Survey crews, rescue teams and small delivery operators need a **long-range FPV quadcopter** that lifts real loads and is flown through live video. They buy it from a specialist dealer, ready to fly but without batteries. The dealer also repairs it, so one damaged arm must be replaceable in a workshop without scrapping the frame. It travels by car in a hard case and flies from fields and tracks in dry weather, with dust and wet grass. It is a middle-priced product: cost matters, but less than lift and reliability.

The maker is a small drone firm. It has its own assembly and electronics benches and a general machine shop. Suppliers offer sheet, tube and laminate work, casting, forging, moulding, pressing, printing, finishing, circuit boards and catalogue parts.

| Item | Target or limit |
|---|---|
| Yearly volume | 500 |
| Payload, slung below in 20 mm webbing | 6 kg rated, 10 kg at most |
| Propellers | 13 inch; flat hubs, 6 mm bore, 8 to 15 mm high |
| Batteries | two 12S packs side by side, 4 to 5 Ah, each up to 155 x 62 x 70 mm; 2.85 kg the pair; XT60 plugs |
| Flight time with 6 kg | at least 6 min |
| Thrust with 10 kg | at least 1.5 times take-off weight |
| Level speed, no payload | at least 100 km/h |
| Video and control reach, clear sight | 8 km |
| Empty mass | at most 2.8 kg |
| Case room, propellers and video antenna off | 550 x 500 x 125 mm |
| Must accept | 19 mm FPV camera; three-prong action-camera mount; SMA video antenna |
| Repair | any one arm with its motor, by hand tools and soldering iron |

## Design

**What the lift asks of each rotor**

I budget 2.2 kg for the empty craft, but adding up the pieces gives about 2.5 kg, so I calculate with that. With packs and 10 kg of payload it takes off at 2.5 + 2.85 + 10 = 15.4 kg, or 151 N: 38 N a rotor. With 6 kg it is 28 N a rotor.

A 330 mm disc has 0.0855 m². At 38 N the ideal power is 38^1.5 / √(2 × 1.225 × 0.0855), about 500 W. At 65 % overall efficiency the four rotors draw about 3.1 kW, or 70 A at 44.4 V. With 6 kg the same sum gives 44 A. Two 4 Ah packs used to 80 % then last 6.4 Ah / 44 A, nearly 9 minutes.

For strength I load every motor mount with 85 N, and one payload strap with the whole 98 N.

**Rotor spacing and the packs**

The packs stand higher than the propellers, so their corners must clear the discs. I put the rotors at x = ±200 and y = ±187.5 mm. Neighbouring discs then clear each other by 375 - 330 = 45 mm, and the largest pack's corner clears a disc by about 10 mm. Diagonal rotors turn alike, so the craft can yaw.

A pack that works loose in its straps would meet a blade after sliding 13 mm outward. So each outer corner of the packs has a stop, 14 mm high, on an ear of the top plate. Pressed into it, the largest pack still clears the disc by almost 9 mm. A pack shorter than 116 mm may pass between two stops, and one shorter than 136 mm may swing one end out, but a corner has to come out about 34 mm to reach a disc. The stop also stands between the pack and the steel nut of the arm. Stops and ears add about 30 g.

Folding arms would shrink the case, but the fixed frame measures about 484 x 441 mm over its feet and already fits. Hinges would add play and mass for nothing.

The arms lie at 35° to the cross axis and do not point at the centre. Pointed there, an arm of the same length would have its inner bolt at x = 72 mm. Now it is at 56 mm, and the lobes of the centre plates reach less far sideways.

**One height for arms and electronics**

Two 3 mm plates clamp the arms, and the electronics lie between them. The speed controller, with the flight controller on rubber bushes above it, reaches 19 mm to its screw tips. A 22 mm square tube sets the gap and sits flat between the plates, where a round tube would need clamp blocks against twist.

A 16 mm square tube would be lighter, but its 13 mm inside leaves only 2.5 mm beside an 8 mm bolt sleeve, and the motor leads are 3.5 mm thick. The 22 mm tube leaves 5.5 mm.

The tube is 6061-T6 with a 1.5 mm wall. At the outer bolt hole, its weakest section, 85 N × 136 mm / 558 mm³ gives 21 MPa. Sleeves and motor posts are 0.2 mm shorter than the tube, so the bolts squeeze the tube between the plates, and the sleeves stop them from crushing it.

The plates are 7075-T6. I estimate 140 MPa in them at full thrust, still to be tested. Carbon laminate and carbon tube would save nearly 0.3 kg, 2 % of the greatest take-off mass. At this price I take the aluminium, which is routed, or sawn and drilled, and then anodised.

The payload straps go round four bars in the bottom plate, each 5 mm wide between two 26 mm slots. All 98 N at the middle of one bar gives 98 × 26 / 8 / 7.5 = 42 MPa.

**Motors**

Hover with 10 kg needs about 720 W at the shaft at some 8,500 rpm, or 0.81 N m. A 4320 outrunner of 350 rpm a volt gives 1.1 N m rated and 2.1 N m peak, so it drives the propeller directly. A reducer would only add mass and wear.

I buy the wound stator, magnets, bearings and small standard parts, and make the rest. The base and bell cap are turned and milled from 6061, the flux ring is turned from mild steel, and the shaft is turned, hardened and ground from 420 stainless.

Thrust runs through propeller nut, shaft, retaining screw and washer into the lower 696 bearing, and from its outer ring into a shoulder of the base. The upper outer ring slides on a wave washer that preloads both bearings. A spacer between the inner rings keeps the screw's pull off the balls.

The propeller nut pulls the shaft's collar against the cap. At 3 N m it clamps with about 2.5 kN. On the cap's seat alone, with friction of 0.2 at 7.2 mm, that holds 3.6 N m against the motor's 2.1, and grooves in the seat add grip. But the nylon hub creeps, and below about 1.5 kN the seat's friction alone no longer holds: how much clamp remains, and when to retighten, has to be tested. The thread takes flat hubs from 8 to 17 mm high.

**Propellers, feet and mounts**

The propellers are moulded in PA6-GF30, two of each hand. The 8 inch pitch at 11,840 rpm corresponds to 0.203 × 197 = 40 m/s, or 144 km/h. The feet are moulded in TPU, since they must give on landing, and one shape serves all four corners. Camera brackets, nose hood, plug holder and antenna holder are printed in PA12: at 500 to 1,000 a year their collars and recesses do not repay moulds. The pack stops, 2,000 a year, are printed too, as stiffer arms may still change the deck under them. The battery pad and lead grommets are laser-cut EPDM.

**Power and leads**

One XT60 fed by both packs would carry 70 A in hover with 10 kg, above its 60 A rating. So each pack has its own plug and its own pair of 10 AWG leads, at 35 A each. The packs are in parallel and must be equally charged, or one can overheat the other. Each positive lead needs a two-way electronic switch that closes only on arming, when both packs' voltages match, and then stays closed until disarming; its place among the leads, its cooling and the standby supply have to be worked out. The flight controller limits the total to 120 A, and to 260 A for 10 s.

Each motor has an 80 A channel in a bought potted controller. Its three leads drop beside the tube in a shrink sleeve, enter the foot through a side hole, run back inside the tube and leave through a grommet. A separate regulator gives 10 V to the flight controller and the video transmitter. The 10 V video lead has a plug of another pitch than the 5 V leads, so it cannot be swapped with the receiver's.

**Assembly and repair**

The bottom plate lies in a nest with its screws standing up. Standoffs and boards go on, then the printed holders with camera and plugs, then the four finished arms. Leads are soldered or plugged before the deck, with its pack stops screwed on from below, closes the bay. Hood, satellite module, antenna and propellers follow.

To change an arm, the workshop takes off the propellers, prises off and unplugs the glued satellite module, removes hood and deck, unsolders three leads and draws two M5 bolts. The deck also clamps the other arms, so their nuts come off too.

**Check against the brief**

- Payload of 6 and 10 kg: the strap bars hold it by calculation, with 42 MPa, or 85 at twice the weight, against a yield point of about 460; the loaded flight is to be tested.
- Propellers and standard mounts: met. Hubs from 8 to 17 mm fit.
- Batteries: open. The largest packs, when centred, clear the discs by about 10 mm but the nose hood's foot by only 0.5 mm, so they must be strapped down square, and the tolerances of the printed foot and stops have to be added up. Stops at their outer corners keep a loose pack out of the blades, unless it is shorter than 136 mm and gets out between them. That gap must be closed, clear of the buckles.
- Flight time: nearly 9 min estimated against 6; to be tested.
- Thrust: I expect 69 to 77 N a rotor, so 1.8 to 2 times take-off weight against 1.5, but for 10 s at most. The steady limit of 120 A leaves about (120 / 70)^(2/3) = 1.4 times, short of the target. Both are to be tested. Holding 1.5 times takes 70 × 1.5^1.5 = 129 A, above the two plugs' 120 A, and 0.81 × 1.5 = 1.2 N m, above the motors' rated 1.1: is 10 s enough for the buyer?
- Speed: 144 km/h by pitch, less in drag; to be tested against 100.
- Reach: a 2.5 W video transmitter and a 915 MHz receiver are fitted; 8 km is to be tested.
- Empty mass: about 2.5 kg against 2.8, which leaves about 0.25 kg for the switches, fuses and stiffer arms still to come; to be confirmed on the scales.
- Case: met, at about 484 x 441 x 110.5 mm against 550 x 500 x 125.
- Repair: met, with the deck off.
- Dust and wet grass: the speed controller is sealed and the flight controller's chips lie under a lid bedded in sealant, but the regulator is bare and the motors are open. The regulator needs varnish and the motors sealed 696 bearings; then to be tested.
- Volume: the processes suit 500 a year. Price: not costed; made and bought parts must be priced before release.

Four weak spots stay open:

- I estimate that the arms bend at 140 to 165 Hz. Hover with 10 kg turns the rotors at about 11,840 × √(38 / 73) = 8,500 rpm, or 142 Hz, so rotors and propellers must be balanced and this speed tried first. The centre plates or tubes must also be stiffened until the arms bend at 170 Hz or more, a fifth above this speed; how much mass that costs has to be worked out. Climbs reach 11,840 rpm, or 197 Hz, and can still meet the resonance, so those speeds must be tried too.
- The belly stands only 16 mm above the ground. A thick payload needs long slings or a starting stand. Does that suit the buyer, or must the feet be taller? The case leaves 14.5 mm for them.
- While one pack is plugged in, the other plug's shrouded pins are live, until the switches are in.
- There is no main fuse or switch. Pulling both plugs isolates the craft. Each positive lead also needs a fuse that blows on a short circuit but carries the whole 260 A for 10 s, since after one has blown the other pack must hold the craft up alone. Its plug is rated for 60 A and 130 A peak, and hover with 10 kg takes 70 A, so the flight controller must then lower its limits and land. Its type and its place beside the switch have to be worked out.

Not yet in the model that follows:

- Holding up its release: pack switches, fuses, stiffer arms, the closed gap between the pack stops, sealed bearings, the regulator's varnish and whatever the buyer's answers on thrust and ground clearance change.

design.py (build123d, millimetres) builds the pieces and their assembly, and ends with product, the parts list, where each made piece names the folder of its shop programs. Its other words: bodies: what moves as one, the first standing still; joins: how the copies of a body hold; joints: a tree, each at 0 in the pose drawn; flexible: thin and springy; cables: drawn only; order: each copy with the way it comes from, and how far; show: about six seconds of the product at work; in_place: wound, tied or threaded where it sits; carries: the load of its use; yearly: how many are made in a year; spec: the ratings, loads, sizes and flows of such a product; drives: what moves each axis; tools: tool points with their payload; balances: it walks, flies, swims or balances. Part 1 of 2:

FILE: design.py
"""13-inch long-range FPV quadcopter for two 12S packs side by side. The nose points to -y."""
import math

from build123d import *


UP = (Align.CENTER, Align.CENTER, Align.MIN)
DOWN = (Align.CENTER, Align.CENTER, Align.MAX)
SIDES = (-1, 1)
M2_CLEAR, M3_CLEAR, M4_CLEAR, M5_CLEAR = 2.4, 3.4, 4.5, 5.3

# Rotor axes: side in x, side in y, sense from above (1 is anticlockwise), angle of a blade
MOTOR_X, MOTOR_Y, ARM_ANGLE = 200, 187.5, 35
ROTORS = {
    "front right": (-1, -1, 1, 45),
    "front left": (1, -1, -1, 73),
    "rear left": (1, 1, 1, 97),  # the rear pair changes hands, so that diagonal rotors turn alike and the craft can yaw
    "rear right": (-1, 1, -1, 62),
}

# Heights above the floor
PLATE_T, TUBE, BELLY_Z = 3, 22, 16
BAY_Z = BELLY_Z + PLATE_T
ARM_Z = BAY_Z + TUBE / 2
ROOF_Z = BAY_Z + TUBE
DECK_Z = ROOF_Z + PLATE_T

# Arm: places along it count outward from the rotor axis
TUBE_WALL, TUBE_R = 1.5, 1
TUBE_ROOT, TUBE_TIP = -190, 26
ARM_BOLTS = (-176, -136)
SLEEVE_D, SLEEVE_PLAY = 8, 0.1  # keeps the bolt from crushing the tube
MOTOR_PCD, POST_D, POST_PLAY = 30, 7, 0.1  # two of the four posts stand inside the tube
SLEEVE_L = POST_L = TUBE - 0.2  # shorter than the lowest tube, so that arm bolts and motor screws squeeze the tube between the plates
M4_WASHER_T = 0.8  # ISO 7089; also keeps the screw tips 1.3 under the coils
LOBE_R, LOBE_WAIST_R, MOTOR_PLATE_HOLE = 5, 14, 10
EDGE_BREAK = 0.3
LEAD_D, LEAD_PITCH, LEAD_N = 3.5, 3.6, -6.3  # 14 AWG silicone motor leads, one above the other along the tube's wall
SHRINK_WALL, SHRINK_ENDS, SHRINK_LIE = 0.4, ((15, 16.6, 14), (23.5, 17.2, 4.5)), (3, -0.9, 2.6)  # heat-shrink sleeve: along the arm, across it, over the tube's middle
GROMMET_T, GROMMET_PRESS = 3, 0.8

# Centre plates
TOP_LOBE, BOTTOM_LOBE = -127, -123
STANDOFF_D, COLLAR_D, COLLAR_BORE = 5, 9, 5.5
NOSE_POST, HOOD_POST, SIDE_POST, PLUG_POST, TAIL_POST = (17, -125), (14.5, -82), (38, 59), (21.5, 103), (13, 157)
NOTCH_X, NOTCH_Y = 13, -97
STRAP_Y, STRAP_W, STRAP_T = 41, 20, 1.5
SLOT_L, MID_SLOT_W, SIDE_SLOT_W, SIDE_SLOT_X = 26, 7, 4, 28
VENT_X, VENT_W, VENT_L = 17, 10, 22
NOSE_SLOTS, NOSE_SLOT_L, NOSE_SLOT_W = (-90, -103, -116), 22, 7
TIE_WINDOW = [(40, -88, 2), (28.5, -113, 2), (79, -116.5, 2)]
BELLY_VENT = 22
PAYLOAD_SLOTS, PAYLOAD_Y = (21, 30), 46  # a payload strap goes round the bar between each pair, clear of the electronics
PAD_T, PAD_X, PAD_Y, PAD_GAP, PAD_BRIDGE = 2, 25, 62, 4.5, 26
STOP_AT, STOP_H, STOP_W, STOP_END_T, STOP_SCREW = (65, 78), 14, 7, 4, (68.5, 71)  # keeps the outer corner of a pack within STOP_AT, clear of the blades
STOP_FROM, STOP_TO, STOP_NUT_D = 58, 49, 13  # clear of the buckles, and with room for a nut driver on the inner arm nut

# Foot
FOOT_WALL, FOOT_GRIP, FOOT_DRAFT = 2, 0.3, 1
FOOT_CHEEK, FOOT_MOUTH, FOOT_SHOULDER, FOOT_TIP, FOOT_ROOM = 8, 22, 39, 48, 38.5
LEG_ROOT, SOLE_IN, SOLE_OUT, SOLE_W = 25, 21.5, 29, 8
FOOT_FACET, FOOT_TIP_W = 7, 10
LEG_HOLLOW, LEG_WALL, TIP_ROOM = [(2.5, 3, 1), (9, 16.5, 1)], 3, (6, 7)  # coring
TONGUE_FROM, TONGUE_W, TONGUE_T, TONGUE_PLAY = 5, 18, 3, 0.1  # two tongues reach into the tube, and the outer motor post pins them
LEAD_HOLE_U, LEAD_HOLE_D = 32.5, 11.5

# Motor 4320: heights count from its mounting face
BELL_D, BELL_Z, MOTOR_H = 50, 6.5, 38
BASE_D, BASE_T, SCALLOP_W, SCALLOP_R = 38, 5.5, 11, 16.5
STATOR_D, STATOR_H, STATOR_BORE, STATOR_Z, SLOTS = 43, 20, 19, 10.5, 12  # inside of the motor
YOKE_D, TOOTH_W, SHOE_T, SLOT_MOUTH, COIL_END, COIL_PLAY = 24, 3.4, 1.2, 2, 2.5, 0.3
STATOR_SHOULDER_D, BEARING_SHOULDER_D = 21, 12
SHAFT_D, BEARING_D, BEARING_W, INNER_RING_D, OUTER_RING_BORE = 6, 15, 5, 8.9, 9.4  # bearing 696
BEARING_Z = (4, 24.5)
TUBE_TOP = BEARING_Z[1] + BEARING_W
SPACER_D, SPACER_BORE, SPACER_L = 8.5, 6.1, BEARING_Z[1] - BEARING_Z[0] - BEARING_W  # keeps the retaining screw's pull off the balls
WAVE_D, WAVE_T, WAVE_H, BEARING_SLIP = 14.6, 0.25, 0.9, 0.02  # the upper outer ring slides on a wave washer, 1.4 high when free; the lower bearing takes the thrust
POLES, AIR_GAP, MAGNET_T, MAGNET_ARC = 14, 0.3, 1.5, 18  # leaves the flux ring a wall of 1.7, which the magnets drive to 1.8 T
RING_BORE = STATOR_D + 2 * (AIR_GAP + MAGNET_T)
CAP_SPIGOT_Z, CAP_RIM_Z, CAP_WEB_Z, CAP_CHAMFER = 31, 34, 33.8, 1
CAP_FLAT_D, CAP_CROWN = 20, 2
CAP_HUB_D, CAP_RECESS_D = 19.6, 44.6
CAP_TOOTH_Z, CAP_TOOTH_W = 29, 2.8  # a tooth between each two magnets spaces them
SERRATIONS, SERRATION_R, SERRATION_DEPTH = [turn + a for turn in range(0, 360, 90) for a in (-20, 0, 20)], (4.5, 12.5), 0.3  # grooves that grip the hub, between the tapped holes
CAP_VENTS, CAP_VENT_D, CAP_VENT_R, CAP_TAPS, CAP_TAP_R = 6, 11.5, 16.3, 4, 6.5
PRESS, BEARING_PRESS, STATOR_PLAY, RING_PLAY = 0.03, 0.01, 0.06, 0.03  # stator and flux ring are bonded in their play
SHAFT_COLLAR_D = 8.5  # between the upper bearing and the cap: the propeller nut pulls against it
SHAFT_FOOT = BEARING_Z[0] + 0.3  # short of the bearing's face, so that the washer clamps the inner rings
HUB_D, HUB_H = 24, 11
STUD_FROM, STUD_TOP, STUD_CENTRE_D = 45, 66.5, 2  # M6, for any flat hub with a 6 mm bore, 8 to 17 high
SHAFT_TAP_DEPTH, SHAFT_DRILL_DEPTH, SHAFT_CENTRE_D = 7, 9, 3.6
WASHER_D, WASHER_T = 9, 0.8  # ISO 7093 M3

# Propeller 13 x 8 x 3. Rows: radius, leading edge (ahead, up), trailing edge (ahead, up), thickness, share of the camber under the chord
BLADES, PROP_DRAFT, PROP_PLAY, BLADE_LAND = 3, 1, 0.1, 0.9  # blunt edges that the melt can fill
POCKETS, POCKET_D, POCKET_R, POCKET_DEPTH = 4, 5, 7.8, 6
CORING_D = 4  # from below, between the pockets
BLEND_R = (10, 30)  # between these radii the sections curve round the hub, and swell into it
BLADE = [
    (6, 10, 1.6, -9.5, -3.4, 8, 0.45),
    (11.5, 8.9, 2.1, -8.1, -3.4, 6.6, 0.4),
    (16, 8.2, 2.7, -8.2, -3.8, 5.2, 0.35),
    (21, 8.4, 3.2, -9.6, -4.6, 4.7, 0.3),
    (26, 8.8, 3.5, -11, -5.2, 4.4, 0.2),
    (32, 9.2, 3.8, -12.3, -5.9, 4.1, 0.15),
    (44, 9.6, 4, -14.2, -6.7, 3.6, 0.05),
    (60, 10, 4, -15.5, -6.8, 3, 0),
    (80, 10, 3.8, -14, -5.2, 2.7, 0),
    (100, 9.5, 3.4, -11.5, -3.2, 2.4, 0),
    (120, 8, 3, -9, -1.5, 2, 0),
    (140, 6.5, 2.6, -6.5, -0.4, 1.7, 0),
    (155, 5, 2.3, -4, 0.4, 1.4, 0),
    (165, 3, 2, -2, 1, 1.2, 0),
]
AEROFOIL = [(0, 0), (0.08, 0.55), (0.3, 1), (0.65, 0.7), (1, 0)]  # share of the chord, share of the camber

# Nose: 19 mm camera with M2 side screws, satellite module, action camera prongs
CAMERA_W, CAMERA_Y, CAMERA_TILT, CAMERA_FRONT, CAMERA_BACK, LENS_D, LENS_L = 19, -119, 22, 6, 4.5, 14, 18
CHEEK_T, CHEEK_FRONT, CHEEK_BACK, LUG_H = 3.2, -127, -104, 3.5
HOOD_X = CAMERA_W / 2 + CHEEK_T
GPS_W, GPS_T, GPS_PATCH_T, GPS_AT, GPS_TILT, GPS_PLAY = 18, 6, 3.5, (0, -110, DECK_Z + 9), 15, 0.3
HOOD_SIDE = [(-125, ROOF_Z), (-125, DECK_Z + 4.5), (-121.5, DECK_Z + 11), (-99, DECK_Z + 5), (-99, ROOF_Z)]
HOOD_ARCH_Z, HOOD_ARCH_END, HOOD_FLANGE_T, HOOD_EAR_R = DECK_Z + 0.5, -106, 3, 4
GPS_SOCKET, GPS_SOCKET_Y, HOOD_WINDOW = (8, 4.3, 3), 2, (10, 6)  # JST-SH under the module; its 8 x 3 plug comes up through the window
PRONG_T, PRONG_GAP, PRONG_R, PRONG_AT, PRONG_NUT, PRONG_BOSS = 3, 3.2, 7.5, (-92, DECK_Z + 10), 8.2, 3.5  # GoPro mount, M5
PRONG_SWING_R = PRONG_R + 1  # the gaps clear the camera's 15 mm fingers all round

# Tail: XT60 plugs, SMA socket, antennas
XT60_W, XT60_L, XT60_PINS, XT60_AT, XT60_PROUD = 8.2, 15.8, 7.2, (12.5, 111), 11
XT60_FLANGE, XT60_FLANGE_T, XT60_EARS, XT60_CUP, XT60_PLAY = 27, 2.5, 20.5, 6, 0.3  # panel type XT60E-M; its flange lies under the deck
HOLDER_T, HOLDER_SCREW, HOLDER_PILOT, HOLDER_BOSS = 5, (7, 131), 2.3, 8
SMA_AT, SMA_LEAN, SMA_D, SMA_AF, SMA_L, SHELF_T, SHELF_W = (0, 168, ARM_Z + 3), 22, 6.35, 8, 11, 4, 14  # 1/4-36 thread
WHIP_L, WHIP_D, CAPSULE_D, CAPSULE_L = 145, 3.4, 12, 18
DIPOLE_AT, DIPOLE_L, DIPOLE_D, BARREL_D, BARREL_L, DIPOLE_SLEEVE_D = (0, 149.5, ARM_Z - 1), 153, 1.8, 4.5, 46, 8
BARREL_PLAY, LEAD_SLIT = 0.3, 1.6  # the lead slides along the slit as the dipole goes in

# Electronics between the plates
STACK = 30.5  # M3 on the 30.5 mm square of flight stacks
BOARD_T, BOARD_R = 1.6, 3
ESC_LIFT, ESC_W, ESC_BODY, ESC_BOARD_Z, ESC_BOARD_T, ESC_POTTING, ESC_H = 1, 62, (50, 46), 1.5, 2, 4.5, 6.5
ESC_PAD_Y, ESC_PHASE_X, ESC_PHASE_PITCH, ESC_SUPPLY_X, ESC_PAD_T = 27.5, 23, 5, (7.3, 12.7), 0.5
CAPACITOR_D, CAPACITOR_L, CAPACITOR_AT = 16, 25, (0, 40, BAY_Z + 8)
TIE_Y, TIE_W, TIE_T, TIE_HOLE_X = 57, 2.5, 1, 9.1  # holds the capacitor down, so that its leads carry no weight
BUSH_D, BUSH_NECK, BUSH_FOOT, BUSH_HEAD = 6.5, 4, 1.2, 1.2
NUT = {2: (4, 1.6), 3: (5.5, 2.4)}  # ISO 4032: across flats, height
ESC_Z = BAY_Z + ESC_LIFT
ESC_PAD_Z = ESC_Z + ESC_BOARD_Z + ESC_BOARD_T + ESC_PAD_T
FC_W, FC_Z = 44, ESC_Z + ESC_H + NUT[3][1] + BUSH_FOOT  # a plain nut clamps the speed controller before the flight controller goes on; the lock nut only seats the rubber
FC_SOCKETS = {"gps": (-4.5, -22), "camera": (6, -22), "video": (-5, 22), "receiver": (5, 22), "esc": (-22, 4.5), "power": (-22, -6), "usb": (22, -4), "buzzer": (22, 7)}  # JST-SH, JST-GH for the video lead, and USB-C
LID_SIZE, LID_R, LID_H, LID_WALL, LID_LIGHT, LID_LIGHT_D = (24, 29.6), 4, 3, 1, (8, 11.5), 2  # bedded in sealant over the chips
BOARD_LIFT = 3
REG_SIZE, REG_Y, REG_HOLES, REG_WIRES, REG_SOCKET = (28, 40), -56, (21, 33), (2.3, 16.5), (-14, -8)
VTX_W, VTX_Y, VTX_HOLES, VTX_H = 28, 130, 20, 7
RX_SIZE, RX_AT, TAPE_T = (12, 18, 3.5), (0, 86), 1
BUZZER_D, BUZZER_H, BUZZER_AT = 12, 9.5, (24, 88)

# Straps. Rows: x, height over the deck, bend radius. The tails lie on each other, the buckle ends come up through the side slots
STRAP_UNDER = -PLATE_T - STRAP_T / 2 - 0.1
STRAP_STEP, BUCKLE_WIRE, BUCKLE_L, EYE_R = 2, 2, 10, 2.5
STRAP_FOLD = 70  # lies folded back on itself; the whole 330 closes round a pack of 155 x 62 x 70 with 60 to spare
FLAT_END = [(52, 1.5, 0), (SIDE_SLOT_X, 1.5, 2)]
HANGING_END = [(70, -19, 0), (50, 6, 8), (SIDE_SLOT_X, 8, 5)]
SHORT_END = [(54, 5, 0), (44, 8, 12), (SIDE_SLOT_X, 7, 5)]
REAR_TAIL = [(9, 6.5, 10), (38, 11, 70), (68, 6.5, 90), (100, -2, 90), (140, -5, 90), (160, -4.5, 60), (178, -2, 16), (193, 13, 0)]
FRONT_TAIL = [(9, 7.5, 10), (36, 13, 60), (76, 2, 120), (120, -9, 150), (160, -15, 120), (200, -18, 0)]
REAR_DRIFT = -16

# Standard parts
BUTTON = {3: (5.7, 1.65, 2), 4: (7.6, 2.2, 2.5), 5: (9.5, 2.75, 3)}  # ISO 7380: head, height, key
LOCK_NUT = {3: (5.5, 2.4, 4), 5: (8, 5.3, 7.1), 6: (10, 6.7, 9.1)}  # across flats, hexagon's height, height
NUT_FLANGE = {5: (11.8, 1), 6: (14.2, 1.1)}  # DIN 6926: diameter, thickness


def both(*places):
    return [(side * x, y) for x, y in places for side in SIDES]


def square(x, y, at=(0, 0)):
    return [(at[0] + i * x / 2, at[1] + j * y / 2) for j in SIDES for i in SIDES]


def on_arm(along, across, sy, sx=1):
    """x and y of a place on an arm; across is positive toward the nose on a front arm, toward the tail on a rear one."""
    c, s = math.cos(math.radians(ARM_ANGLE)), math.sin(math.radians(ARM_ANGLE))
    return sx * (MOTOR_X + along * c - across * s), sy * (MOTOR_Y + along * s + across * c)


def rounded(corners):
    """A face from corners (x, y, radius)."""
    with BuildSketch(mode=Mode.PRIVATE) as face:
        with BuildLine():
            FilletPolyline([c[:2] for c in corners], radius=[c[2] for c in corners], close=True)
        make_face()
    shape = face.sketch.face()
    return shape if shape.normal_at().Z > 0 else -shape


def symmetric(half):
    return rounded(half + [(-x, y, r) for x, y, r in reversed(half)])


def turned(profile):
    """A solid of revolution about z from corners (radius, z)."""
    with BuildPart(mode=Mode.PRIVATE) as body:
        with BuildSketch(Plane.XZ):
            Polygon(*profile, align=None)
        revolve(axis=Axis.Z)
    return body.part


def bush_profile(d, bore, length, edge=EDGE_BREAK, lead_in=0):
    outside = [(d / 2 - edge, 0), (d / 2, edge), (d / 2, length - edge), (d / 2 - edge, length)]
    mouths = [(bore / 2 + lead_in, length), (bore / 2, length - lead_in), (bore / 2, lead_in), (bore / 2 + lead_in, 0)]
    return outside + (mouths if lead_in else mouths[1:3])


POSTS = both(NOSE_POST, HOOD_POST, (SIDE_POST[0], -SIDE_POST[1]), SIDE_POST, PLUG_POST, TAIL_POST)
BOLTS = [on_arm(u, 0, sy, sx) for sx, sy, _, _ in ROTORS.values() for u in ARM_BOLTS]
STACK_HOLES = square(STACK, STACK)
STOP_HOLES = both((STOP_SCREW[0], -STOP_SCREW[1]), STOP_SCREW)
SMALL_HOLES = square(*REG_HOLES, (0, REG_Y)) + square(VTX_HOLES, VTX_HOLES, (0, VTX_Y))
MOTOR_HOLES = [(MOTOR_PCD / 2, 0), (0, MOTOR_PCD / 2), (-MOTOR_PCD / 2, 0), (0, -MOTOR_PCD / 2)]
TAIL_EDGE = [(*on_arm(-173, TUBE / 2, 1), 10), (34, 104, 15), (20.5, 119, 15), (20.5, 162, 6), (8, 162, 4), (4, 158, 4)]


def make_top_plate():
    half = TUBE / 2
    outline = [
        (NOTCH_X, NOTCH_Y, 3), (NOTCH_X, -129.5, 3.9), (21.5, -129.5, 3.9), (22.5, -100, 7), (*on_arm(-168, half, -1), 12),
        (*on_arm(TOP_LOBE, half, -1), 6), (*on_arm(TOP_LOBE, -half, -1), 6), (*on_arm(-164, -half, -1), 4), (72, -62, 4), (47, -57, 6),
        (47, -27, 6), (37, -15, 6), (37, 15, 6), (47, 27, 6),
        (47, 57, 6), (72, 62, 4), (*on_arm(-164, -half, 1), 4), (*on_arm(TOP_LOBE, -half, 1), 6), (*on_arm(TOP_LOBE, half, 1), 6), *TAIL_EDGE,
    ]
    with BuildPart() as plate:
        with BuildSketch():
            add(symmetric(outline))
            with Locations((0, -STRAP_Y), (0, STRAP_Y)):
                RectangleRounded(MID_SLOT_W, SLOT_L, 2, mode=Mode.SUBTRACT)
            with Locations(square(2 * SIDE_SLOT_X, 2 * STRAP_Y)):
                SlotOverall(SLOT_L, SIDE_SLOT_W, rotation=90, mode=Mode.SUBTRACT)
            with Locations(both((VENT_X, 0))):
                SlotOverall(VENT_L, VENT_W, rotation=90, mode=Mode.SUBTRACT)
            with Locations(both(XT60_AT)):
                RectangleRounded(XT60_W + 2 * XT60_PLAY, XT60_L + 2 * XT60_PLAY, 1.6, mode=Mode.SUBTRACT)
        extrude(amount=PLATE_T)
        with Locations(BOLTS):
            Hole(M5_CLEAR / 2)
        with Locations(POSTS + both(HOLDER_SCREW) + STOP_HOLES):
            Hole(M3_CLEAR / 2)
    return plate.part


def make_bottom_plate():
    half = TUBE / 2
    outline = [
        (5, -129, 8), (17, -134.5, 3), (23, -130, 4), (22, -121.5, 2),
        (*on_arm(BOTTOM_LOBE, half, -1), 2), (*on_arm(BOTTOM_LOBE, -half, -1), 2), (*on_arm(-198, -half, -1), 6),
        (44, -30, 6), (36, -21, 6), (36, 21, 6), (44, 30, 6),
        (*on_arm(-198, -half, 1), 6), (*on_arm(BOTTOM_LOBE, -half, 1), 2), (*on_arm(BOTTOM_LOBE, half, 1), 2), *TAIL_EDGE,
    ]
    with BuildPart() as plate:
        with BuildSketch():
            add(symmetric(outline))
            for side in SIDES:
                add(rounded([(side * x, y, r) for x, y, r in TIE_WINDOW]), mode=Mode.SUBTRACT)
            with Locations([(0, y) for y in NOSE_SLOTS]):
                SlotOverall(NOSE_SLOT_L, NOSE_SLOT_W, mode=Mode.SUBTRACT)
            RectangleRounded(BELLY_VENT, BELLY_VENT, 5, mode=Mode.SUBTRACT)
            with Locations([place for x in PAYLOAD_SLOTS for place in square(2 * x, 2 * PAYLOAD_Y)]):
                SlotOverall(SLOT_L, SIDE_SLOT_W, rotation=90, mode=Mode.SUBTRACT)
        extrude(amount=PLATE_T)
        with Locations(BOLTS):
            Hole(M5_CLEAR / 2)
        with Locations(POSTS + STACK_HOLES + both((TIE_HOLE_X, TIE_Y))):
            Hole(M3_CLEAR / 2)
        with Locations(SMALL_HOLES):
            Hole(M2_CLEAR / 2)
    return plate.part


def make_battery_pad():
    with BuildPart() as pad:
        with BuildSketch():
            add(symmetric([(PAD_GAP, -PAD_BRIDGE, 2), (PAD_GAP, -PAD_Y, 6), (PAD_X, -PAD_Y, 6), (PAD_X, PAD_Y, 6), (PAD_GAP, PAD_Y, 6), (PAD_GAP, PAD_BRIDGE, 2)]))
            with Locations(both((VENT_X, 0))):
                SlotOverall(VENT_L, VENT_W, rotation=90, mode=Mode.SUBTRACT)
        extrude(amount=PAD_T)
    return pad.part


def make_pack_stop():
    """Alike above and below, so that it serves at every corner."""
    x, y = STOP_AT
    with BuildPart() as stop:
        with BuildSketch():
            add(rounded([(x, y, 0.5), (x, STOP_FROM, 2), (x + STOP_W, STOP_FROM, 2), (x + STOP_W, y + STOP_END_T, 3), (STOP_TO, y + STOP_END_T, 1), (STOP_TO, y, 1)]))
            with Locations(on_arm(ARM_BOLTS[0], 0, 1)):
                Circle(STOP_NUT_D / 2, mode=Mode.SUBTRACT)
        extrude(amount=STOP_H)
        with Locations(STOP_SCREW):
            Hole(HOLDER_PILOT / 2)
    return stop.part


def make_arm():
    with BuildPart() as arm:
        with BuildSketch(Plane.YZ.offset(TUBE_ROOT)):
            RectangleRounded(TUBE, TUBE, TUBE_R)
            Rectangle(TUBE - 2 * TUBE_WALL, TUBE - 2 * TUBE_WALL, mode=Mode.SUBTRACT)
        extrude(amount=TUBE_TIP - TUBE_ROOT)
        with Locations([(u, 0) for u in ARM_BOLTS]):
            Hole(SLEEVE_D / 2)
        with Locations(both((MOTOR_PCD / 2, 0))):
            Hole((POST_D + POST_PLAY) / 2)
    return arm.part


def make_lead_grommet():
    """Plugs the tube's root: it keeps the three leads off the edge and takes their pull."""
    side = TUBE - 2 * TUBE_WALL + GROMMET_PRESS
    with BuildPart() as grommet:
        with BuildSketch():
            RectangleRounded(side, side, 1)
            with Locations((0, LEAD_N)):
                SlotCenterToCenter(2 * LEAD_PITCH, LEAD_D, mode=Mode.SUBTRACT)
        extrude(amount=GROMMET_T)
    return grommet.part


def make_lead_sleeve():
    with BuildPart() as sleeve:
        with BuildSketch():
            SlotCenterToCenter(2 * LEAD_PITCH, LEAD_D + 2 * SHRINK_WALL)
            SlotCenterToCenter(2 * LEAD_PITCH, LEAD_D, mode=Mode.SUBTRACT)
        extrude(amount=math.dist(*SHRINK_ENDS))
    return sleeve.part


def make_arm_sleeve():
    with BuildPart() as sleeve:
        add(turned(bush_profile(SLEEVE_D - SLEEVE_PLAY, M5_CLEAR, SLEEVE_L, lead_in=EDGE_BREAK)))
    return sleeve.part


def make_motor_post():
    with BuildPart() as post:
        add(turned(bush_profile(POST_D, M4_CLEAR, POST_L, lead_in=EDGE_BREAK)))
    return post.part


def make_motor_plate():
    # four round lobes, joined by hollow arcs that touch them
    lobe, reach = MOTOR_PCD / 2, LOBE_R + LOBE_WAIST_R
    waist = Vector(1, 1) * (lobe / 2 + math.sqrt(reach**2 / 2 - lobe**2 / 4))
    touch = Vector(lobe, 0) + (waist - Vector(lobe, 0)) * (LOBE_R / reach)
    with BuildPart() as plate:
        with BuildSketch():
            with BuildLine():
                for turn in range(0, 360, 90):
                    a, tip, b, c = (Vector(p).rotate(Axis.Z, turn) for p in ((touch.X, -touch.Y), (lobe + LOBE_R, 0), touch, (touch.Y, touch.X)))
                    ThreePointArc(a, tip, b)
                    RadiusArc(b, c, LOBE_WAIST_R)
            make_face()
            Circle(MOTOR_PLATE_HOLE / 2, mode=Mode.SUBTRACT)
        extrude(amount=PLATE_T)
        with Locations(MOTOR_HOLES):
            Hole(M4_CLEAR / 2)
    return plate.part


def foot_room():
    """What the mould's side core forms: the socket round the two tongues, the room for the leads to turn in, and the hollow of the leg."""
    grip, outer = TUBE - FOOT_GRIP, TUBE / 2 - TUBE_WALL - TONGUE_PLAY
    inner, lean = outer - TONGUE_T, (TUBE_TIP - TONGUE_FROM) * math.tan(math.radians(FOOT_DRAFT))
    tongue = [(TONGUE_FROM, inner + lean), (TUBE_TIP, inner), (TUBE_TIP, outer), (TONGUE_FROM + 2, outer), (TONGUE_FROM, outer - 0.8)]  # with a lead-in
    with BuildPart(mode=Mode.PRIVATE) as room:
        with Locations((0, 0, ARM_Z)):
            Box(TUBE_TIP, grip, grip, align=(Align.MIN, Align.CENTER, Align.CENTER))
        with BuildSketch(Plane.XY.offset(ARM_Z)):
            flank = [(0, -grip / 2 - 0.8), (FOOT_CHEEK, -grip / 2 - 0.8), (FOOT_CHEEK + 2, -grip / 2), (FOOT_MOUTH, -grip / 2)]  # with a lead-in
            Polygon(*flank, *[(x, -y) for x, y in reversed(flank)], align=None)
        extrude(amount=TUBE / 2 + 2 * FOOT_WALL, both=True)
        with BuildSketch(Plane.XZ):
            with Locations((0, ARM_Z)):
                Polygon(*tongue, align=None)
                Polygon(*[(x, -z) for x, z in reversed(tongue)], align=None)
        extrude(amount=TONGUE_W / 2, both=True, mode=Mode.SUBTRACT)
        with BuildSketch(Plane.YZ.offset(TUBE_TIP)):
            with Locations((0, ARM_Z)):
                RectangleRounded(TONGUE_W, 2 * inner, 2)
        extrude(amount=FOOT_ROOM - TUBE_TIP, taper=FOOT_DRAFT)
        with BuildSketch(Plane.YZ.offset(FOOT_ROOM)):
            with Locations((0, ARM_Z)):
                RectangleRounded(TONGUE_W - 1, 2 * inner - 1, 2)
        with BuildSketch(Plane.YZ.offset(FOOT_TIP - FOOT_WALL)):
            with Locations((0, ARM_Z + 1.5)):
                RectangleRounded(*TIP_ROOM, 2)
        loft()
    with BuildPart(mode=Mode.PRIVATE) as leg:
        with BuildSketch(Plane.YZ):
            add(symmetric(LEG_HOLLOW))
        extrude(amount=FOOT_TIP)
        split(bisect_by=Plane((SOLE_OUT - LEG_WALL, 0, 0), z_dir=(2 - ARM_Z, 0, FOOT_TIP - SOLE_OUT)))
    return room.part + leg.part


def make_foot():
    half, top, under = TUBE / 2 + FOOT_WALL, ROOF_Z + FOOT_WALL, BAY_Z - FOOT_WALL
    with BuildPart() as foot:
        with BuildSketch(Plane.XZ):
            Polygon(
                (FOOT_CHEEK, BAY_Z), (FOOT_MOUTH - 0.5, BAY_Z), (FOOT_MOUTH - 0.5, under), (LEG_ROOT, under - 1.5), (SOLE_IN, 0), (SOLE_OUT, 0), (FOOT_TIP, ARM_Z - 2),
                (FOOT_TIP, top - FOOT_FACET), (FOOT_TIP - FOOT_FACET + 2, top), (FOOT_MOUTH - 0.5, top), (FOOT_MOUTH - 0.5, ROOF_Z), (FOOT_CHEEK, ROOF_Z), align=None,
            )
        extrude(amount=half, taper=FOOT_DRAFT)
        mirror(about=Plane.XZ)
        with BuildSketch(Plane.YZ):
            flank = [(SOLE_W / 2, 0), (half, BAY_Z), (half, ROOF_Z), (half - 1.5, top)]
            Polygon(*flank, *[(-y, z) for y, z in reversed(flank)], align=None)
        extrude(amount=FOOT_TIP, mode=Mode.INTERSECT)
        with BuildSketch():
            flank = [(0, -half), (FOOT_SHOULDER, -half), (FOOT_TIP, -FOOT_TIP_W / 2)]
            Polygon(*flank, *[(x, -y) for x, y in reversed(flank)], align=None)
        extrude(amount=top, mode=Mode.INTERSECT)
        with Locations((TONGUE_FROM, 0, ARM_Z)):
            Box(FOOT_CHEEK, TONGUE_W, TUBE - 2 * TUBE_WALL, align=(Align.MIN, Align.CENTER, Align.CENTER))  # the tongues stand out past the cheeks
        add(foot_room(), mode=Mode.SUBTRACT)
        with Locations((MOTOR_PCD / 2, 0, ARM_Z)):
            Cylinder(POST_D / 2 + TONGUE_PLAY, TUBE, mode=Mode.SUBTRACT)
        with Locations((LEAD_HOLE_U, 0, ARM_Z)):
            Cylinder(LEAD_HOLE_D / 2, 3 * half, rotation=(90, 0, 0), mode=Mode.SUBTRACT)
    return foot.part


def base_profile():
    e, seat, bore, slip = EDGE_BREAK, (STATOR_BORE - STATOR_PLAY) / 2, (BEARING_D - BEARING_PRESS) / 2, (BEARING_D + BEARING_SLIP) / 2
    low, high = BEARING_Z[0] + BEARING_W, BEARING_Z[1] - WAVE_H
    outside = [(BASE_D / 2 - e, 0), (BASE_D / 2, e), (BASE_D / 2, BASE_T), (STATOR_SHOULDER_D / 2, BASE_T), (STATOR_SHOULDER_D / 2, STATOR_Z), (seat, STATOR_Z), (seat, TUBE_TOP - e), (seat - e, TUBE_TOP)]
    inside = [(slip + e, TUBE_TOP), (slip, TUBE_TOP - e), (slip, high), (BEARING_SHOULDER_D / 2, high), (BEARING_SHOULDER_D / 2, low), (bore, low), (bore, e), (bore + e, 0)]
    return outside, inside


def make_motor_base():
    outside, inside = base_profile()
    with BuildPart() as base:
        add(turned(outside + inside))
        with BuildSketch():
            with PolarLocations(SCALLOP_R + BASE_D / 4, 4, 45):
                SlotCenterToCenter(BASE_D / 2, SCALLOP_W)  # ways for air and leads
        extrude(amount=BASE_T, mode=Mode.SUBTRACT)
        with Locations(MOTOR_HOLES):
            Cylinder(2, BASE_T, align=UP, mode=Mode.SUBTRACT)  # M4 on the 30 mm circle
    return base.part


def make_stator_stack():
    with BuildPart() as stack:
        with BuildSketch():
            Circle(STATOR_D / 2)
            Circle(STATOR_D / 2 - SHOE_T, mode=Mode.SUBTRACT)
            with PolarLocations(STATOR_D / 2, SLOTS, 180 / SLOTS):
                Rectangle(4 * SHOE_T, SLOT_MOUTH, mode=Mode.SUBTRACT)
            with PolarLocations(0, SLOTS):
                Rectangle((STATOR_D - SHOE_T) / 2, TOOTH_W, align=(Align.MIN, Align.CENTER))
            Circle(YOKE_D / 2)
            Circle(STATOR_BORE / 2, mode=Mode.SUBTRACT)
        extrude(amount=STATOR_H)
    return stack.part


def make_windings():
    inner, outer = YOKE_D / 2 + COIL_PLAY, STATOR_D / 2 - SHOE_T - 3 * COIL_PLAY
    with BuildPart() as coil:
        for r in (inner, outer):
            wide = 2 * r * math.tan(math.pi / SLOTS) - COIL_PLAY
            with BuildSketch(Plane.YZ.offset(r)):
                with Locations((0, STATOR_H / 2)):
                    RectangleRounded(wide, STATOR_H + 2 * COIL_END, 0.4 * wide)
        loft()
        Box(STATOR_D, TOOTH_W, STATOR_H, align=UP, mode=Mode.SUBTRACT)
    with BuildPart() as windings:
        with PolarLocations(0, SLOTS):
            add(coil.part)
        with Locations((0, 0, -COIL_END - 0.5)):
            Cylinder(inner + 3, 1.5, align=UP)  # the wires that link the coils in delta
            Cylinder(inner + 1, 1.5, align=UP, mode=Mode.SUBTRACT)
    return windings.part


def make_bearing_inner():
    with BuildPart() as ring:
        Cylinder(INNER_RING_D / 2, BEARING_W, align=UP)
        Hole(SHAFT_D / 2)
    return ring.part


def make_bearing_outer():
    with BuildPart() as ring:
        add(turned(bush_profile(BEARING_D, OUTER_RING_BORE, BEARING_W, 0.2)))
    return ring.part


def make_wave_washer():
    """Three waves, at its working height."""
    wave, turns = (WAVE_H - WAVE_T) / 2, [math.radians(a) for a in range(0, 360, 10)]
    rims = [Edge.make_spline([(d / 2 * math.cos(a), d / 2 * math.sin(a), wave + wave * math.cos(3 * a)) for a in turns], periodic=True) for d in (BEARING_SHOULDER_D, WAVE_D)]
    with BuildPart() as washer:
        extrude(Face.make_surface_from_curves(*rims), amount=WAVE_T, dir=(0, 0, 1))
    return washer.part


def make_bearing_spacer():
    with BuildPart() as spacer:
        add(turned(bush_profile(SPACER_D, SPACER_BORE, SPACER_L, lead_in=EDGE_BREAK)))
    return spacer.part


def shaft_profile():
    e, r, seat, collar = EDGE_BREAK, SHAFT_D / 2, (SHAFT_D + PRESS) / 2, SHAFT_COLLAR_D / 2
    lower = [(r - e, SHAFT_FOOT), (r, SHAFT_FOOT + e), (r, TUBE_TOP), (collar, TUBE_TOP)]
    upper = [(collar, CAP_SPIGOT_Z), (seat, CAP_SPIGOT_Z), (seat, MOTOR_H), (r, MOTOR_H), (r, STUD_TOP - 0.7), (r - 0.7, STUD_TOP)]
    return lower, upper


def make_shaft():
    lower, upper = shaft_profile()
    with BuildPart() as shaft:
        add(turned([(0, SHAFT_FOOT), *lower, *upper, (0, STUD_TOP)]))
        with Locations((0, 0, SHAFT_FOOT)):
            Cylinder(1.5, SHAFT_TAP_DEPTH, align=UP, mode=Mode.SUBTRACT)  # M3 for the retaining screw
            Cylinder(1.25, SHAFT_DRILL_DEPTH, align=UP, mode=Mode.SUBTRACT)
            Cone(SHAFT_CENTRE_D / 2, 0, SHAFT_CENTRE_D * 0.866, align=UP, mode=Mode.SUBTRACT)  # 60 degree centres
        with Locations((0, 0, STUD_TOP)):
            Cone(0, STUD_CENTRE_D / 2, STUD_CENTRE_D * 0.866, align=DOWN, mode=Mode.SUBTRACT)
    return shaft.part


def cap_profile():
    e, rim, spigot, brim = EDGE_BREAK, BELL_D / 2, (RING_BORE - RING_PLAY) / 2, MOTOR_H - CAP_CROWN
    lower = [(spigot - e, CAP_TOOTH_Z), (spigot, CAP_TOOTH_Z + e), (spigot, CAP_RIM_Z), (rim, CAP_RIM_Z)]
    upper = [(rim, brim - CAP_CHAMFER), (rim - CAP_CHAMFER, brim), (CAP_FLAT_D / 2, MOTOR_H)]
    return lower, upper


def make_bell_cap():
    lower, upper = cap_profile()
    e, r, floor = EDGE_BREAK, SHAFT_D / 2, MOTOR_H - SERRATION_DEPTH
    with BuildPart() as groove:
        with BuildSketch(Plane.YZ.offset(SERRATION_R[0])):
            Polygon((0, floor), (1, floor + 1), (0, floor + 1), align=None)
        revolve(axis=Axis((SERRATION_R[0], 0, 0), (0, 0, 1)), revolution_arc=180)
        with BuildSketch(Plane.YZ.offset(SERRATION_R[0])):
            Polygon((0, floor), (1, floor + 1), (-1, floor + 1), align=None)
        extrude(amount=SERRATION_R[1] - SERRATION_R[0])
    with BuildPart() as cap:
        add(turned([(r, CAP_SPIGOT_Z + e), (r + e, CAP_SPIGOT_Z), (CAP_RECESS_D / 2, CAP_SPIGOT_Z), (CAP_RECESS_D / 2, CAP_TOOTH_Z), *lower, *upper, (r + e, MOTOR_H), (r, MOTOR_H - e)]))
        with BuildSketch(Plane.XY.offset(CAP_TOOTH_Z)):
            Circle(BELL_D / 2)
            with PolarLocations(RING_BORE / 2, POLES):
                Rectangle(4 * MAGNET_T, CAP_TOOTH_W, mode=Mode.SUBTRACT)
        extrude(amount=CAP_SPIGOT_Z - CAP_TOOTH_Z, mode=Mode.SUBTRACT)  # seats for the magnets
        with BuildSketch(Plane.XY.offset(CAP_SPIGOT_Z)):
            Circle(CAP_RECESS_D / 2)
            Circle(CAP_HUB_D / 2, mode=Mode.SUBTRACT)
        extrude(amount=CAP_WEB_Z - CAP_SPIGOT_Z, mode=Mode.SUBTRACT)  # room for the coil ends
        with PolarLocations(CAP_VENT_R, CAP_VENTS):
            Cylinder(CAP_VENT_D / 2, MOTOR_H, align=UP, mode=Mode.SUBTRACT)
        with PolarLocations(CAP_TAP_R, CAP_TAPS, 45):
            Cylinder(1.5, MOTOR_H, align=UP, mode=Mode.SUBTRACT)  # tapped M3, unused with these propellers
        with Locations([Rot(0, 0, angle) for angle in SERRATIONS]):
            add(groove.part, mode=Mode.SUBTRACT)
    return cap.part


def make_flux_ring():
    e, bore, rim, high = EDGE_BREAK, RING_BORE / 2, BELL_D / 2, CAP_RIM_Z - BELL_Z
    with BuildPart() as ring:
        add(turned([(bore, 0), (rim, 0), (rim, high), (bore + e, high), (bore, high - e)]))
    return ring.part


def make_magnet():
    with BuildPart() as magnet:
        with BuildSketch(Plane.XZ):
            with Locations((RING_BORE / 2 - 0.03, 0)):  # glue line
                Rectangle(MAGNET_T - 0.03, STATOR_H, align=(Align.MAX, Align.MIN))
        revolve(axis=Axis.Z, revolution_arc=MAGNET_ARC)
    return magnet.part


def blade_point(r, y, z):
    return Vector(math.sqrt(r**2 - y**2) if BLEND_R[0] < r < BLEND_R[1] else r, y, z)


def blade_section(r, lead_y, lead_z, trail_y, trail_z, thick, belly):
    """An aerofoil with a small upright land at each edge, where the mould parts."""
    camber = (thick - BLADE_LAND) * math.hypot(1, (lead_z - trail_z) / (lead_y - trail_y))
    back, face = (
        Edge.make_spline([blade_point(r, lead_y + f * (trail_y - lead_y), lead_z + f * (trail_z - lead_z) + side * (BLADE_LAND / 2 + h * share * camber)) for f, h in AEROFOIL], parameters=[f**0.75 for f, _ in AEROFOIL])
        for side, share in ((1, 1 - belly), (-1, belly))
    )
    return Wire([back, Edge.make_line(back @ 1, face @ 1), face, Edge.make_line(face @ 0, back @ 0)])


def blade():
    return Solid.make_loft([blade_section(*row) for row in BLADE])


def hub_hollows(more=0):
    """What the upper and the lower mould half form in the hub; the hub's middle is z = 0."""
    slope, top = math.tan(math.radians(PROP_DRAFT)), HUB_H / 2
    with BuildPart(mode=Mode.PRIVATE) as upper:
        with Locations((0, 0, top + more)):
            with PolarLocations(POCKET_R, POCKETS, 30):
                Cone(POCKET_D / 2 + more - slope * POCKET_DEPTH, POCKET_D / 2 + more, POCKET_DEPTH + 2 * more, align=DOWN)
    with BuildPart(mode=Mode.PRIVATE) as lower:
        with Locations((0, 0, -top - more)):
            with PolarLocations(POCKET_R, POCKETS, 75):
                Cone(CORING_D / 2 + more, CORING_D / 2 + more - slope * POCKET_DEPTH, POCKET_DEPTH + 2 * more, align=UP)
    return upper.part, lower.part


def make_propeller_ccw():
    top, rim = HUB_H / 2, HUB_D / 2
    lean = top * math.tan(math.radians(PROP_DRAFT))
    with BuildPart() as propeller:
        add(turned([(0, -top), (rim - lean, -top), (rim, 0), (rim - lean, top), (0, top)]))
        with PolarLocations(0, BLADES):
            add(blade())
        for hollow in hub_hollows():
            add(hollow, mode=Mode.SUBTRACT)
        Hole((SHAFT_D + PROP_PLAY) / 2)
    return propeller.part


def make_propeller_cw():
    with BuildPart() as propeller:
        add(make_propeller_ccw())
        mirror(about=Plane.XZ, mode=Mode.REPLACE)
    return propeller.part


def make_camera_bracket():
    """Alike above and below, so that it serves on either side; z = 0 is the camera's pivot."""
    with BuildPart() as bracket:
        with BuildSketch(Plane.YZ.offset(CAMERA_W / 2)):
            high = TUBE / 2
            add(rounded([(CHEEK_FRONT, -high, 1), (CHEEK_BACK, -high, 3), (CHEEK_BACK, high, 3), (CHEEK_FRONT, high, 1)]))
            with Locations((CAMERA_Y, 0)):
                Circle(M2_CLEAR / 2, mode=Mode.SUBTRACT)
            with Locations((CHEEK_BACK - 6, -4), (CHEEK_BACK - 6, 4)):
                SlotOverall(8, 3, mode=Mode.SUBTRACT)  # vents
        extrude(amount=CHEEK_T)
        with BuildSketch(Plane.XY.offset(-TUBE / 2), Plane.XY.offset(TUBE / 2 - LUG_H)):
            x, y, r = *NOSE_POST, COLLAR_D / 2
            add(rounded([(HOOD_X - 1, y - r + 0.2, 0.5), (x + r - 0.2, y - r + 0.2, 4), (x + r - 0.2, y + r, 4), (HOOD_X - 1, y + 3 * r, 0.2)]))
            with Locations(NOSE_POST):
                Circle(COLLAR_BORE / 2, mode=Mode.SUBTRACT)
        extrude(amount=LUG_H)
    return bracket.part


GPS_PLACE = Pos(GPS_AT) * Rot(-GPS_TILT, 0, 0)


def make_nose_hood():
    prong_y, prong_z = PRONG_AT
    outer = 1.5 * PRONG_T + PRONG_GAP
    with BuildPart() as hood:
        with BuildSketch(Plane.YZ):
            Polygon(*HOOD_SIDE, align=None)
        extrude(amount=HOOD_X, both=True)
        chamfer([e for e in hood.edges() if abs(e.center().X) > HOOD_X - 0.1 and e.center().Z > HOOD_SIDE[1][1]], 1.2)
        with Locations((0, HOOD_ARCH_END, HOOD_ARCH_Z)):
            Box(CAMERA_W, 30, 10, align=(Align.CENTER, Align.MAX, Align.MAX), mode=Mode.SUBTRACT)  # arch over the camera
        with BuildSketch(Plane.XY.offset(DECK_Z)):
            x, y = HOOD_POST
            add(symmetric([(HOOD_X, HOOD_SIDE[-1][0] - 1, 0.2), (HOOD_X, y - 2 * HOOD_EAR_R, 3), (x + HOOD_EAR_R, y - HOOD_EAR_R, 3), (x + HOOD_EAR_R, y + HOOD_EAR_R, 3.9)]))
            with Locations(both(HOOD_POST)):
                Circle(M3_CLEAR / 2, mode=Mode.SUBTRACT)
        extrude(amount=HOOD_FLANGE_T)
        with BuildSketch(*[Plane.YZ.offset(k * (PRONG_T + PRONG_GAP) - PRONG_T / 2) for k in (-1, 0, 1)]):
            with Locations(PRONG_AT):
                Circle(PRONG_R)
                Rectangle(2 * PRONG_R, prong_z - DECK_Z - 1, align=(Align.CENTER, Align.MAX))
        extrude(amount=PRONG_T)
        with BuildSketch(Plane.YZ.offset(outer)):
            with Locations(PRONG_AT):
                Circle(PRONG_R - 1.5)
                RegularPolygon(PRONG_NUT / 2, 6, major_radius=False, mode=Mode.SUBTRACT)  # takes an M5 nut
        extrude(amount=PRONG_BOSS)
        with Locations((0, prong_y, prong_z)):
            Cylinder(M5_CLEAR / 2, 2 * HOOD_X, rotation=(0, 90, 0), mode=Mode.SUBTRACT)
            with Locations(both(((PRONG_T + PRONG_GAP) / 2, 0))):
                Cylinder(PRONG_SWING_R, PRONG_GAP, rotation=(0, 90, 0), mode=Mode.SUBTRACT)
        with Locations(GPS_PLACE * Pos(0, 0, -GPS_T)):
            Box(GPS_W + 2 * GPS_PLAY, GPS_W + 2 * GPS_PLAY, 2 * GPS_T, align=UP, mode=Mode.SUBTRACT)
            with Locations((0, GPS_SOCKET_Y)):
                Box(*HOOD_WINDOW, 2 * GPS_T, mode=Mode.SUBTRACT)
        with Locations((0, HOOD_SIDE[0][0], HOOD_ARCH_Z + 2.2)):
            Box(14, 2, 1.4, mode=Mode.SUBTRACT)  # groove in the brow
    return hood.part


def make_plug_holder():
    """Hangs under the top plate, whose underside is z = 0, and traps the flanges of the two XT60 plugs."""
    wide, long = XT60_W + 2 * XT60_PLAY, XT60_L + 2 * XT60_PLAY
    with BuildPart() as holder:
        with BuildSketch():
            x, y, r = *PLUG_POST, COLLAR_D / 2
            front, back = (XT60_AT[1] + side * (XT60_FLANGE / 2 + 3) for side in SIDES)
            add(symmetric([(19.5, front, 3), (x + r - 0.5, y - r, 3), (x + r - 0.5, y + r, 3), (19.5, y + 13, 6), (19.5, back, 3), (HOLDER_SCREW[0] + 3, HOLDER_SCREW[1] + 4.5, 3)]))
        extrude(amount=-HOLDER_T)
        with Locations(both(PLUG_POST)):
            Cylinder(COLLAR_D / 2, TUBE, align=DOWN)
            Hole(COLLAR_BORE / 2)
        with Locations(both(HOLDER_SCREW)):
            Cylinder(3.5, HOLDER_BOSS, align=DOWN)
            Hole(HOLDER_PILOT / 2)
        with Locations(both(XT60_AT)):
            Box(wide, long, HOLDER_T, align=DOWN, mode=Mode.SUBTRACT)
            Box(wide, XT60_FLANGE + 2 * XT60_PLAY, XT60_FLANGE_T, align=DOWN, mode=Mode.SUBTRACT)
    return holder.part


SMA_PLACE = Pos(SMA_AT) * Rot(-SMA_LEAN, 0, 0)


def make_antenna_holder():
    x, y = TAIL_POST
    with BuildPart() as holder:
        with Locations((-x, y, BAY_Z), (x, y, BAY_Z)):
            Cylinder(COLLAR_D / 2, TUBE, align=UP)
        with Locations((0, y - 1.5, DIPOLE_AT[2] - 2.5)):
            Box(2 * x, 8, 11, align=UP)  # bridge
        with Locations(DIPOLE_AT):
            Cylinder(DIPOLE_SLEEVE_D / 2, BARREL_L, rotation=(0, 90, 0))
            Cylinder((BARREL_D + BARREL_PLAY) / 2, BARREL_L, rotation=(0, 90, 0), mode=Mode.SUBTRACT)
            Box(BARREL_L, DIPOLE_SLEEVE_D, LEAD_SLIT, align=(Align.CENTER, Align.MAX, Align.CENTER), mode=Mode.SUBTRACT)
            Box(6, DIPOLE_SLEEVE_D, 10, align=(Align.CENTER, Align.MAX, Align.CENTER), mode=Mode.SUBTRACT)  # window for the coaxial lead
        with BuildSketch(Plane(SMA_PLACE)):
            add(symmetric([(SHELF_W / 2, -11, 0.5), (SHELF_W / 2, SHELF_W / 2, 6)]))
            Circle(SMA_D / 2 + 0.25, mode=Mode.SUBTRACT)
        extrude(amount=-SHELF_T)
        with Locations(both(TAIL_POST)):
            Cylinder(COLLAR_BORE / 2, ROOF_Z, align=UP, mode=Mode.SUBTRACT)
    return holder.part


def make_flight_controller():
    with BuildPart() as board:
        with BuildSketch():
            RectangleRounded(FC_W, FC_W, BOARD_R)
        extrude(amount=BOARD_T)
        with Locations(STACK_HOLES):
            Hole(BUSH_NECK / 2)
    return board.part


def make_controller_lid():
    with BuildPart() as lid:
        with BuildSketch():
            RectangleRounded(*LID_SIZE, LID_R)
        extrude(amount=LID_H)
        offset(amount=-LID_WALL, openings=lid.faces().sort_by(Axis.Z)[0])
        with Locations(LID_LIGHT):
            Hole(LID_LIGHT_D / 2)  # clear sealant goes in here, and the status light shines out
    return lid.part


def make_regulator():
    with BuildPart() as board:
        with BuildSketch():
            RectangleRounded(*REG_SIZE, BOARD_R)
        extrude(amount=BOARD_T)
        with Locations(square(*REG_HOLES)):
            Hole(1.1)
    return board.part

def make_speed_controller():
    with BuildPart() as esc:
        with BuildSketch():
            RectangleRounded(*ESC_BODY, 3)
        extrude(amount=ESC_POTTING)
        with BuildSketch(Plane.XY.offset(ESC_BOARD_Z)):
            RectangleRounded(ESC_W, ESC_W, 2)
        extrude(amount=ESC_BOARD_T)
        with BuildSketch(Plane.XY.offset(ESC_BOARD_Z + ESC_BOARD_T)):
            for k in (-1, 0, 1):
                with Locations(square(2 * (ESC_PHASE_X + k * ESC_PHASE_PITCH), 2 * ESC_PAD_Y)):
                    Rectangle(4, 6)  # motor pads
            with Locations(both((9, ESC_PAD_Y))):
                Rectangle(12, 6)  # battery pads, each for two leads and a leg of the capacitor
            with Locations(both((3, -ESC_PAD_Y))):
                Rectangle(3, 4)  # pads for the regulator
        extrude(amount=ESC_PAD_T)
        with Locations((-ESC_W / 2 + 2.5, FC_SOCKETS["esc"][1], ESC_BOARD_Z + ESC_BOARD_T)):
            Box(4.3, 10, 3, align=UP)  # 8-pin JST-SH socket
        with Locations(STACK_HOLES):
            Hole(1.6)
    return esc.part


def make_heat_spreader():
    with BuildPart() as lid:
        with BuildSketch():
            RectangleRounded(*ESC_BODY, 3)
        extrude(amount=ESC_H - ESC_POTTING)
        with Locations((0, 0, ESC_H - ESC_POTTING)):
            with GridLocations(3.2, 0, 7, 1):
                Box(1.8, ESC_BODY[1], 1, align=DOWN, mode=Mode.SUBTRACT)
        with Locations(STACK_HOLES):
            Hole(1.6)
    return lid.part


def make_capacitor():
    """Lies along +y; its leads reach forward to the battery pads."""
    reach, drop = CAPACITOR_AT[1] - ESC_PAD_Y, CAPACITOR_AT[2] - ESC_PAD_Z - 0.5
    with BuildPart() as capacitor:
        with BuildSketch(Plane.XZ):
            Circle(CAPACITOR_D / 2)
        extrude(amount=-CAPACITOR_L)
        fillet(capacitor.edges().filter_by(GeomType.CIRCLE), 1)
        with BuildSketch(Plane.XZ):
            with Locations(both((3.75, -drop))):
                Rectangle(1, 1)
        extrude(amount=reach)
    return capacitor.part


def make_cable_tie():
    """Round the capacitor, whose axis is the y axis, and under the bottom plate."""
    r = CAPACITOR_D / 2
    with BuildPart() as tie:
        with BuildSketch(Plane.XZ):
            for grow, mode in ((TIE_T, Mode.ADD), (0, Mode.SUBTRACT)):
                Circle(r + grow, mode=mode)
                Rectangle(2 * (r + grow), r + PLATE_T + grow, align=(Align.CENTER, Align.MAX), mode=mode)
        extrude(amount=TIE_W / 2, both=True)
        with Locations((0, 0, r)):
            Box(4.5, 4.5, 3.5, align=UP)  # head
    return tie.part


def make_video_transmitter():
    with BuildPart() as vtx:
        with BuildSketch():
            RectangleRounded(VTX_W, VTX_W, 2)
        extrude(amount=BOARD_T)
        Box(11, VTX_W - 1, VTX_H, align=UP)
        Box(VTX_W - 1, 11, VTX_H, align=UP)
        with Locations((0, 0, VTX_H)):
            with GridLocations(2.6, 0, 3, 1):
                Box(1.4, VTX_W, 2.5, align=DOWN, mode=Mode.SUBTRACT)  # cooling fins
        with Locations(square(VTX_HOLES, VTX_HOLES)):
            Hole(1.1)
    return vtx.part


def make_receiver():
    with BuildPart() as receiver:
        Box(*RX_SIZE, align=UP)
        fillet(receiver.edges().filter_by(Axis.Y), 0.8)
    return receiver.part


def make_foam_tape():
    with BuildPart() as tape:
        Box(RX_SIZE[0] - 2, RX_SIZE[1] - 2, TAPE_T, align=UP)
    return tape.part


def make_buzzer():
    with BuildPart() as buzzer:
        Cylinder(BUZZER_D / 2, BUZZER_H, align=UP)
        chamfer(buzzer.edges().group_by(Axis.Z)[-1], 0.5)
        with Locations((0, 0, BUZZER_H)):
            Hole(1, 2)
    return buzzer.part


def make_camera():
    """Looks along -y; the pivot is the x axis."""
    with BuildPart() as camera:
        with BuildSketch(Plane.XZ.offset(-CAMERA_BACK)):
            RectangleRounded(CAMERA_W, CAMERA_W, 2)
        extrude(amount=CAMERA_BACK + CAMERA_FRONT)
        with BuildSketch(Plane.XZ):
            Circle(LENS_D / 2 - 1)
        extrude(amount=LENS_L)
        with BuildSketch(Plane.XZ.offset(LENS_L)):
            Circle(LENS_D / 2)
        extrude(amount=-5)
        chamfer(camera.edges().group_by(Axis.Y)[0], 0.6)
        with BuildSketch(Plane.XZ.offset(LENS_L)):
            Circle(LENS_D / 2 - 2)
        extrude(amount=-1, mode=Mode.SUBTRACT)
        with Locations(both((CAMERA_W / 2, 0))):
            Cylinder(1, 8, rotation=(0, 90, 0), mode=Mode.SUBTRACT)  # M2
    return camera.part


def make_lens():
    with BuildPart() as lens:
        with BuildSketch():
            with BuildLine():
                Polyline((0, -LENS_L - 0.5), (0, 1 - LENS_L), (LENS_D / 2 - 2, 1 - LENS_L), (LENS_D / 2 - 2, 0.6 - LENS_L))
                TangentArc((0, -LENS_L - 0.5), (LENS_D / 2 - 2, 0.6 - LENS_L), tangent=(1, 0))
            make_face()
        revolve(axis=Axis.Y)
    return lens.part


def make_satellite_module():
    """The top of the ceramic patch is z = 0."""
    with BuildPart() as module:
        with BuildSketch():
            RectangleRounded(GPS_W, GPS_W, 1)
        extrude(amount=-GPS_PATCH_T)
        Box(GPS_W - 1, GPS_W - 1, GPS_T, align=DOWN)
        with Locations((0, 1)):
            Cylinder(0.8, 0.3, align=UP)  # feed pin
        with Locations((0, GPS_SOCKET_Y, -GPS_T)):
            Box(*GPS_SOCKET, align=DOWN)
    return module.part


def make_xt60():
    """The top of its flange is z = 0."""
    top, w, l = PLATE_T + XT60_PROUD, XT60_W / 2, XT60_L / 2
    with BuildPart() as plug:
        with BuildSketch(Plane.XY.offset(-HOLDER_T)):
            add(symmetric([(w, -l, 1.5), (w, l - 2.5, 1), (w - 2.5, l, 1)]))
        extrude(amount=HOLDER_T + top)
        with BuildSketch():
            RectangleRounded(XT60_W, XT60_FLANGE, 2)
            with GridLocations(0, XT60_EARS, 1, 2):
                Circle(1.35, mode=Mode.SUBTRACT)
        extrude(amount=-XT60_FLANGE_T)
        with BuildSketch(Plane.XY.offset(top)):
            add(symmetric([(w - 0.8, 0.8 - l, 0.7), (w - 0.8, l - 2.8, 0.5), (w - 2.8, l - 0.8, 0.5)]))
        extrude(amount=-8, mode=Mode.SUBTRACT)
        with Locations((0, -XT60_PINS / 2, -HOLDER_T - XT60_CUP), (0, XT60_PINS / 2, -HOLDER_T - XT60_CUP)):
            Cylinder(1.75, HOLDER_T + XT60_CUP + top - 1, align=UP)  # pins with their solder cups
    return plug.part


def make_sma_socket():
    """The outer face of the panel is z = 0."""
    with BuildPart() as socket:
        with BuildSketch(Plane.XY.offset(-SHELF_T)):
            RegularPolygon(SMA_AF / 2, 6, major_radius=False)
        extrude(amount=-2)
        with Locations((0, 0, -SHELF_T)):
            Cylinder(SMA_D / 2, SMA_L, align=UP)
            Cylinder(2.2, 7, align=DOWN)
    return socket.part


def make_sma_nut():
    with BuildPart() as nut:
        with BuildSketch():
            RegularPolygon(SMA_AF / 2, 6, major_radius=False)
            Circle(SMA_D / 2, mode=Mode.SUBTRACT)
        extrude(amount=2)
    return nut.part


def make_antenna_plug():
    """The socket's mouth is z = 0."""
    with BuildPart() as plug:
        with BuildSketch(Plane.XY.offset(-4)):
            RegularPolygon(SMA_AF / 2, 6, major_radius=False)
        extrude(amount=7)
        Cylinder(3.2, 9, align=UP)
        Cylinder(SMA_D / 2, 4, align=DOWN, mode=Mode.SUBTRACT)
    return plug.part


def make_video_antenna():
    top, r = WHIP_L, CAPSULE_D / 2
    with BuildPart() as whip:
        add(turned([(0, 9), (2.5, 9), (WHIP_D / 2, 30), (WHIP_D / 2, top - CAPSULE_L - 3), (r, top - CAPSULE_L + 2), (r, top), (0, top)]))
        fillet(whip.edges().group_by(Axis.Z)[-1].filter_by(GeomType.CIRCLE), 3.5)
    return whip.part


def make_dipole():
    with BuildPart() as dipole:
        Cylinder(DIPOLE_D / 2, DIPOLE_L, rotation=(0, 90, 0))
        Cylinder(BARREL_D / 2, BARREL_L, rotation=(0, 90, 0))
        with Locations(both((DIPOLE_L / 2 - 4, 0))):
            Cylinder(DIPOLE_D / 2 + 0.4, 8, rotation=(0, 90, 0))  # end caps
    return dipole.part


def strap(end, side, tail, drift=0):
    """Webbing from its buckle on that side, down the side slot, under the deck, up the middle slot and out along +x."""
    lift = STRAP_STEP * (side < 0)
    rows = [(side * x, z, r) for x, z, r in end] + [(side * SIDE_SLOT_X, STRAP_UNDER, 1.5), (side, STRAP_UNDER, 1.5), (side, PAD_T + 1.5 + 0.7 * lift, 3)]
    rows += [(x - 0.3 * lift, z + lift, r) for x, z, r in tail]
    w, tip = STRAP_W / 2, rows[-1][0]
    skew = drift * (tip - 40) / 150
    run = Wire(FilletPolyline([row[:2] for row in rows], radius=[row[2] for row in rows[1:-1]]).edges())
    fold = run.trim(1 - STRAP_FOLD / run.length, 1).offset_2d(STRAP_T - 0.1, side=Side.LEFT if side < 0 else Side.RIGHT, closed=False)
    with BuildPart() as webbing:
        with BuildSketch(Plane.XZ):
            for line in (run, fold):
                add(Face(line.offset_2d(STRAP_T / 2)))
            with Locations(rows[0][:2]):
                Circle(EYE_R)  # sewn round the buckle
                Circle(BUCKLE_WIRE / 2, mode=Mode.SUBTRACT)
        extrude(amount=2 * STRAP_W, both=True)
        with BuildSketch():
            bend = [(40, 0)] if drift else []
            near, far = [(x, y - w, 100) for x, y in bend], [(x, y + w, 100) for x, y in bend]
            add(rounded([(-90, -w, 1), *near, (tip, skew - w, 8), (tip, skew + w, 8), *far, (-90, w, 1)]))
        extrude(amount=DECK_Z, both=True, mode=Mode.INTERSECT)
    return webbing.part


def make_rear_outer_strap():
    return strap(HANGING_END, -1, REAR_TAIL[:-2], REAR_DRIFT)


def make_rear_inner_strap():
    return strap(FLAT_END, 1, REAR_TAIL, REAR_DRIFT)


def make_front_outer_strap():
    return strap(SHORT_END, -1, FRONT_TAIL[:-1] + [(180, -16.5, 0)])


def make_front_inner_strap():
    return strap(FLAT_END, 1, FRONT_TAIL)
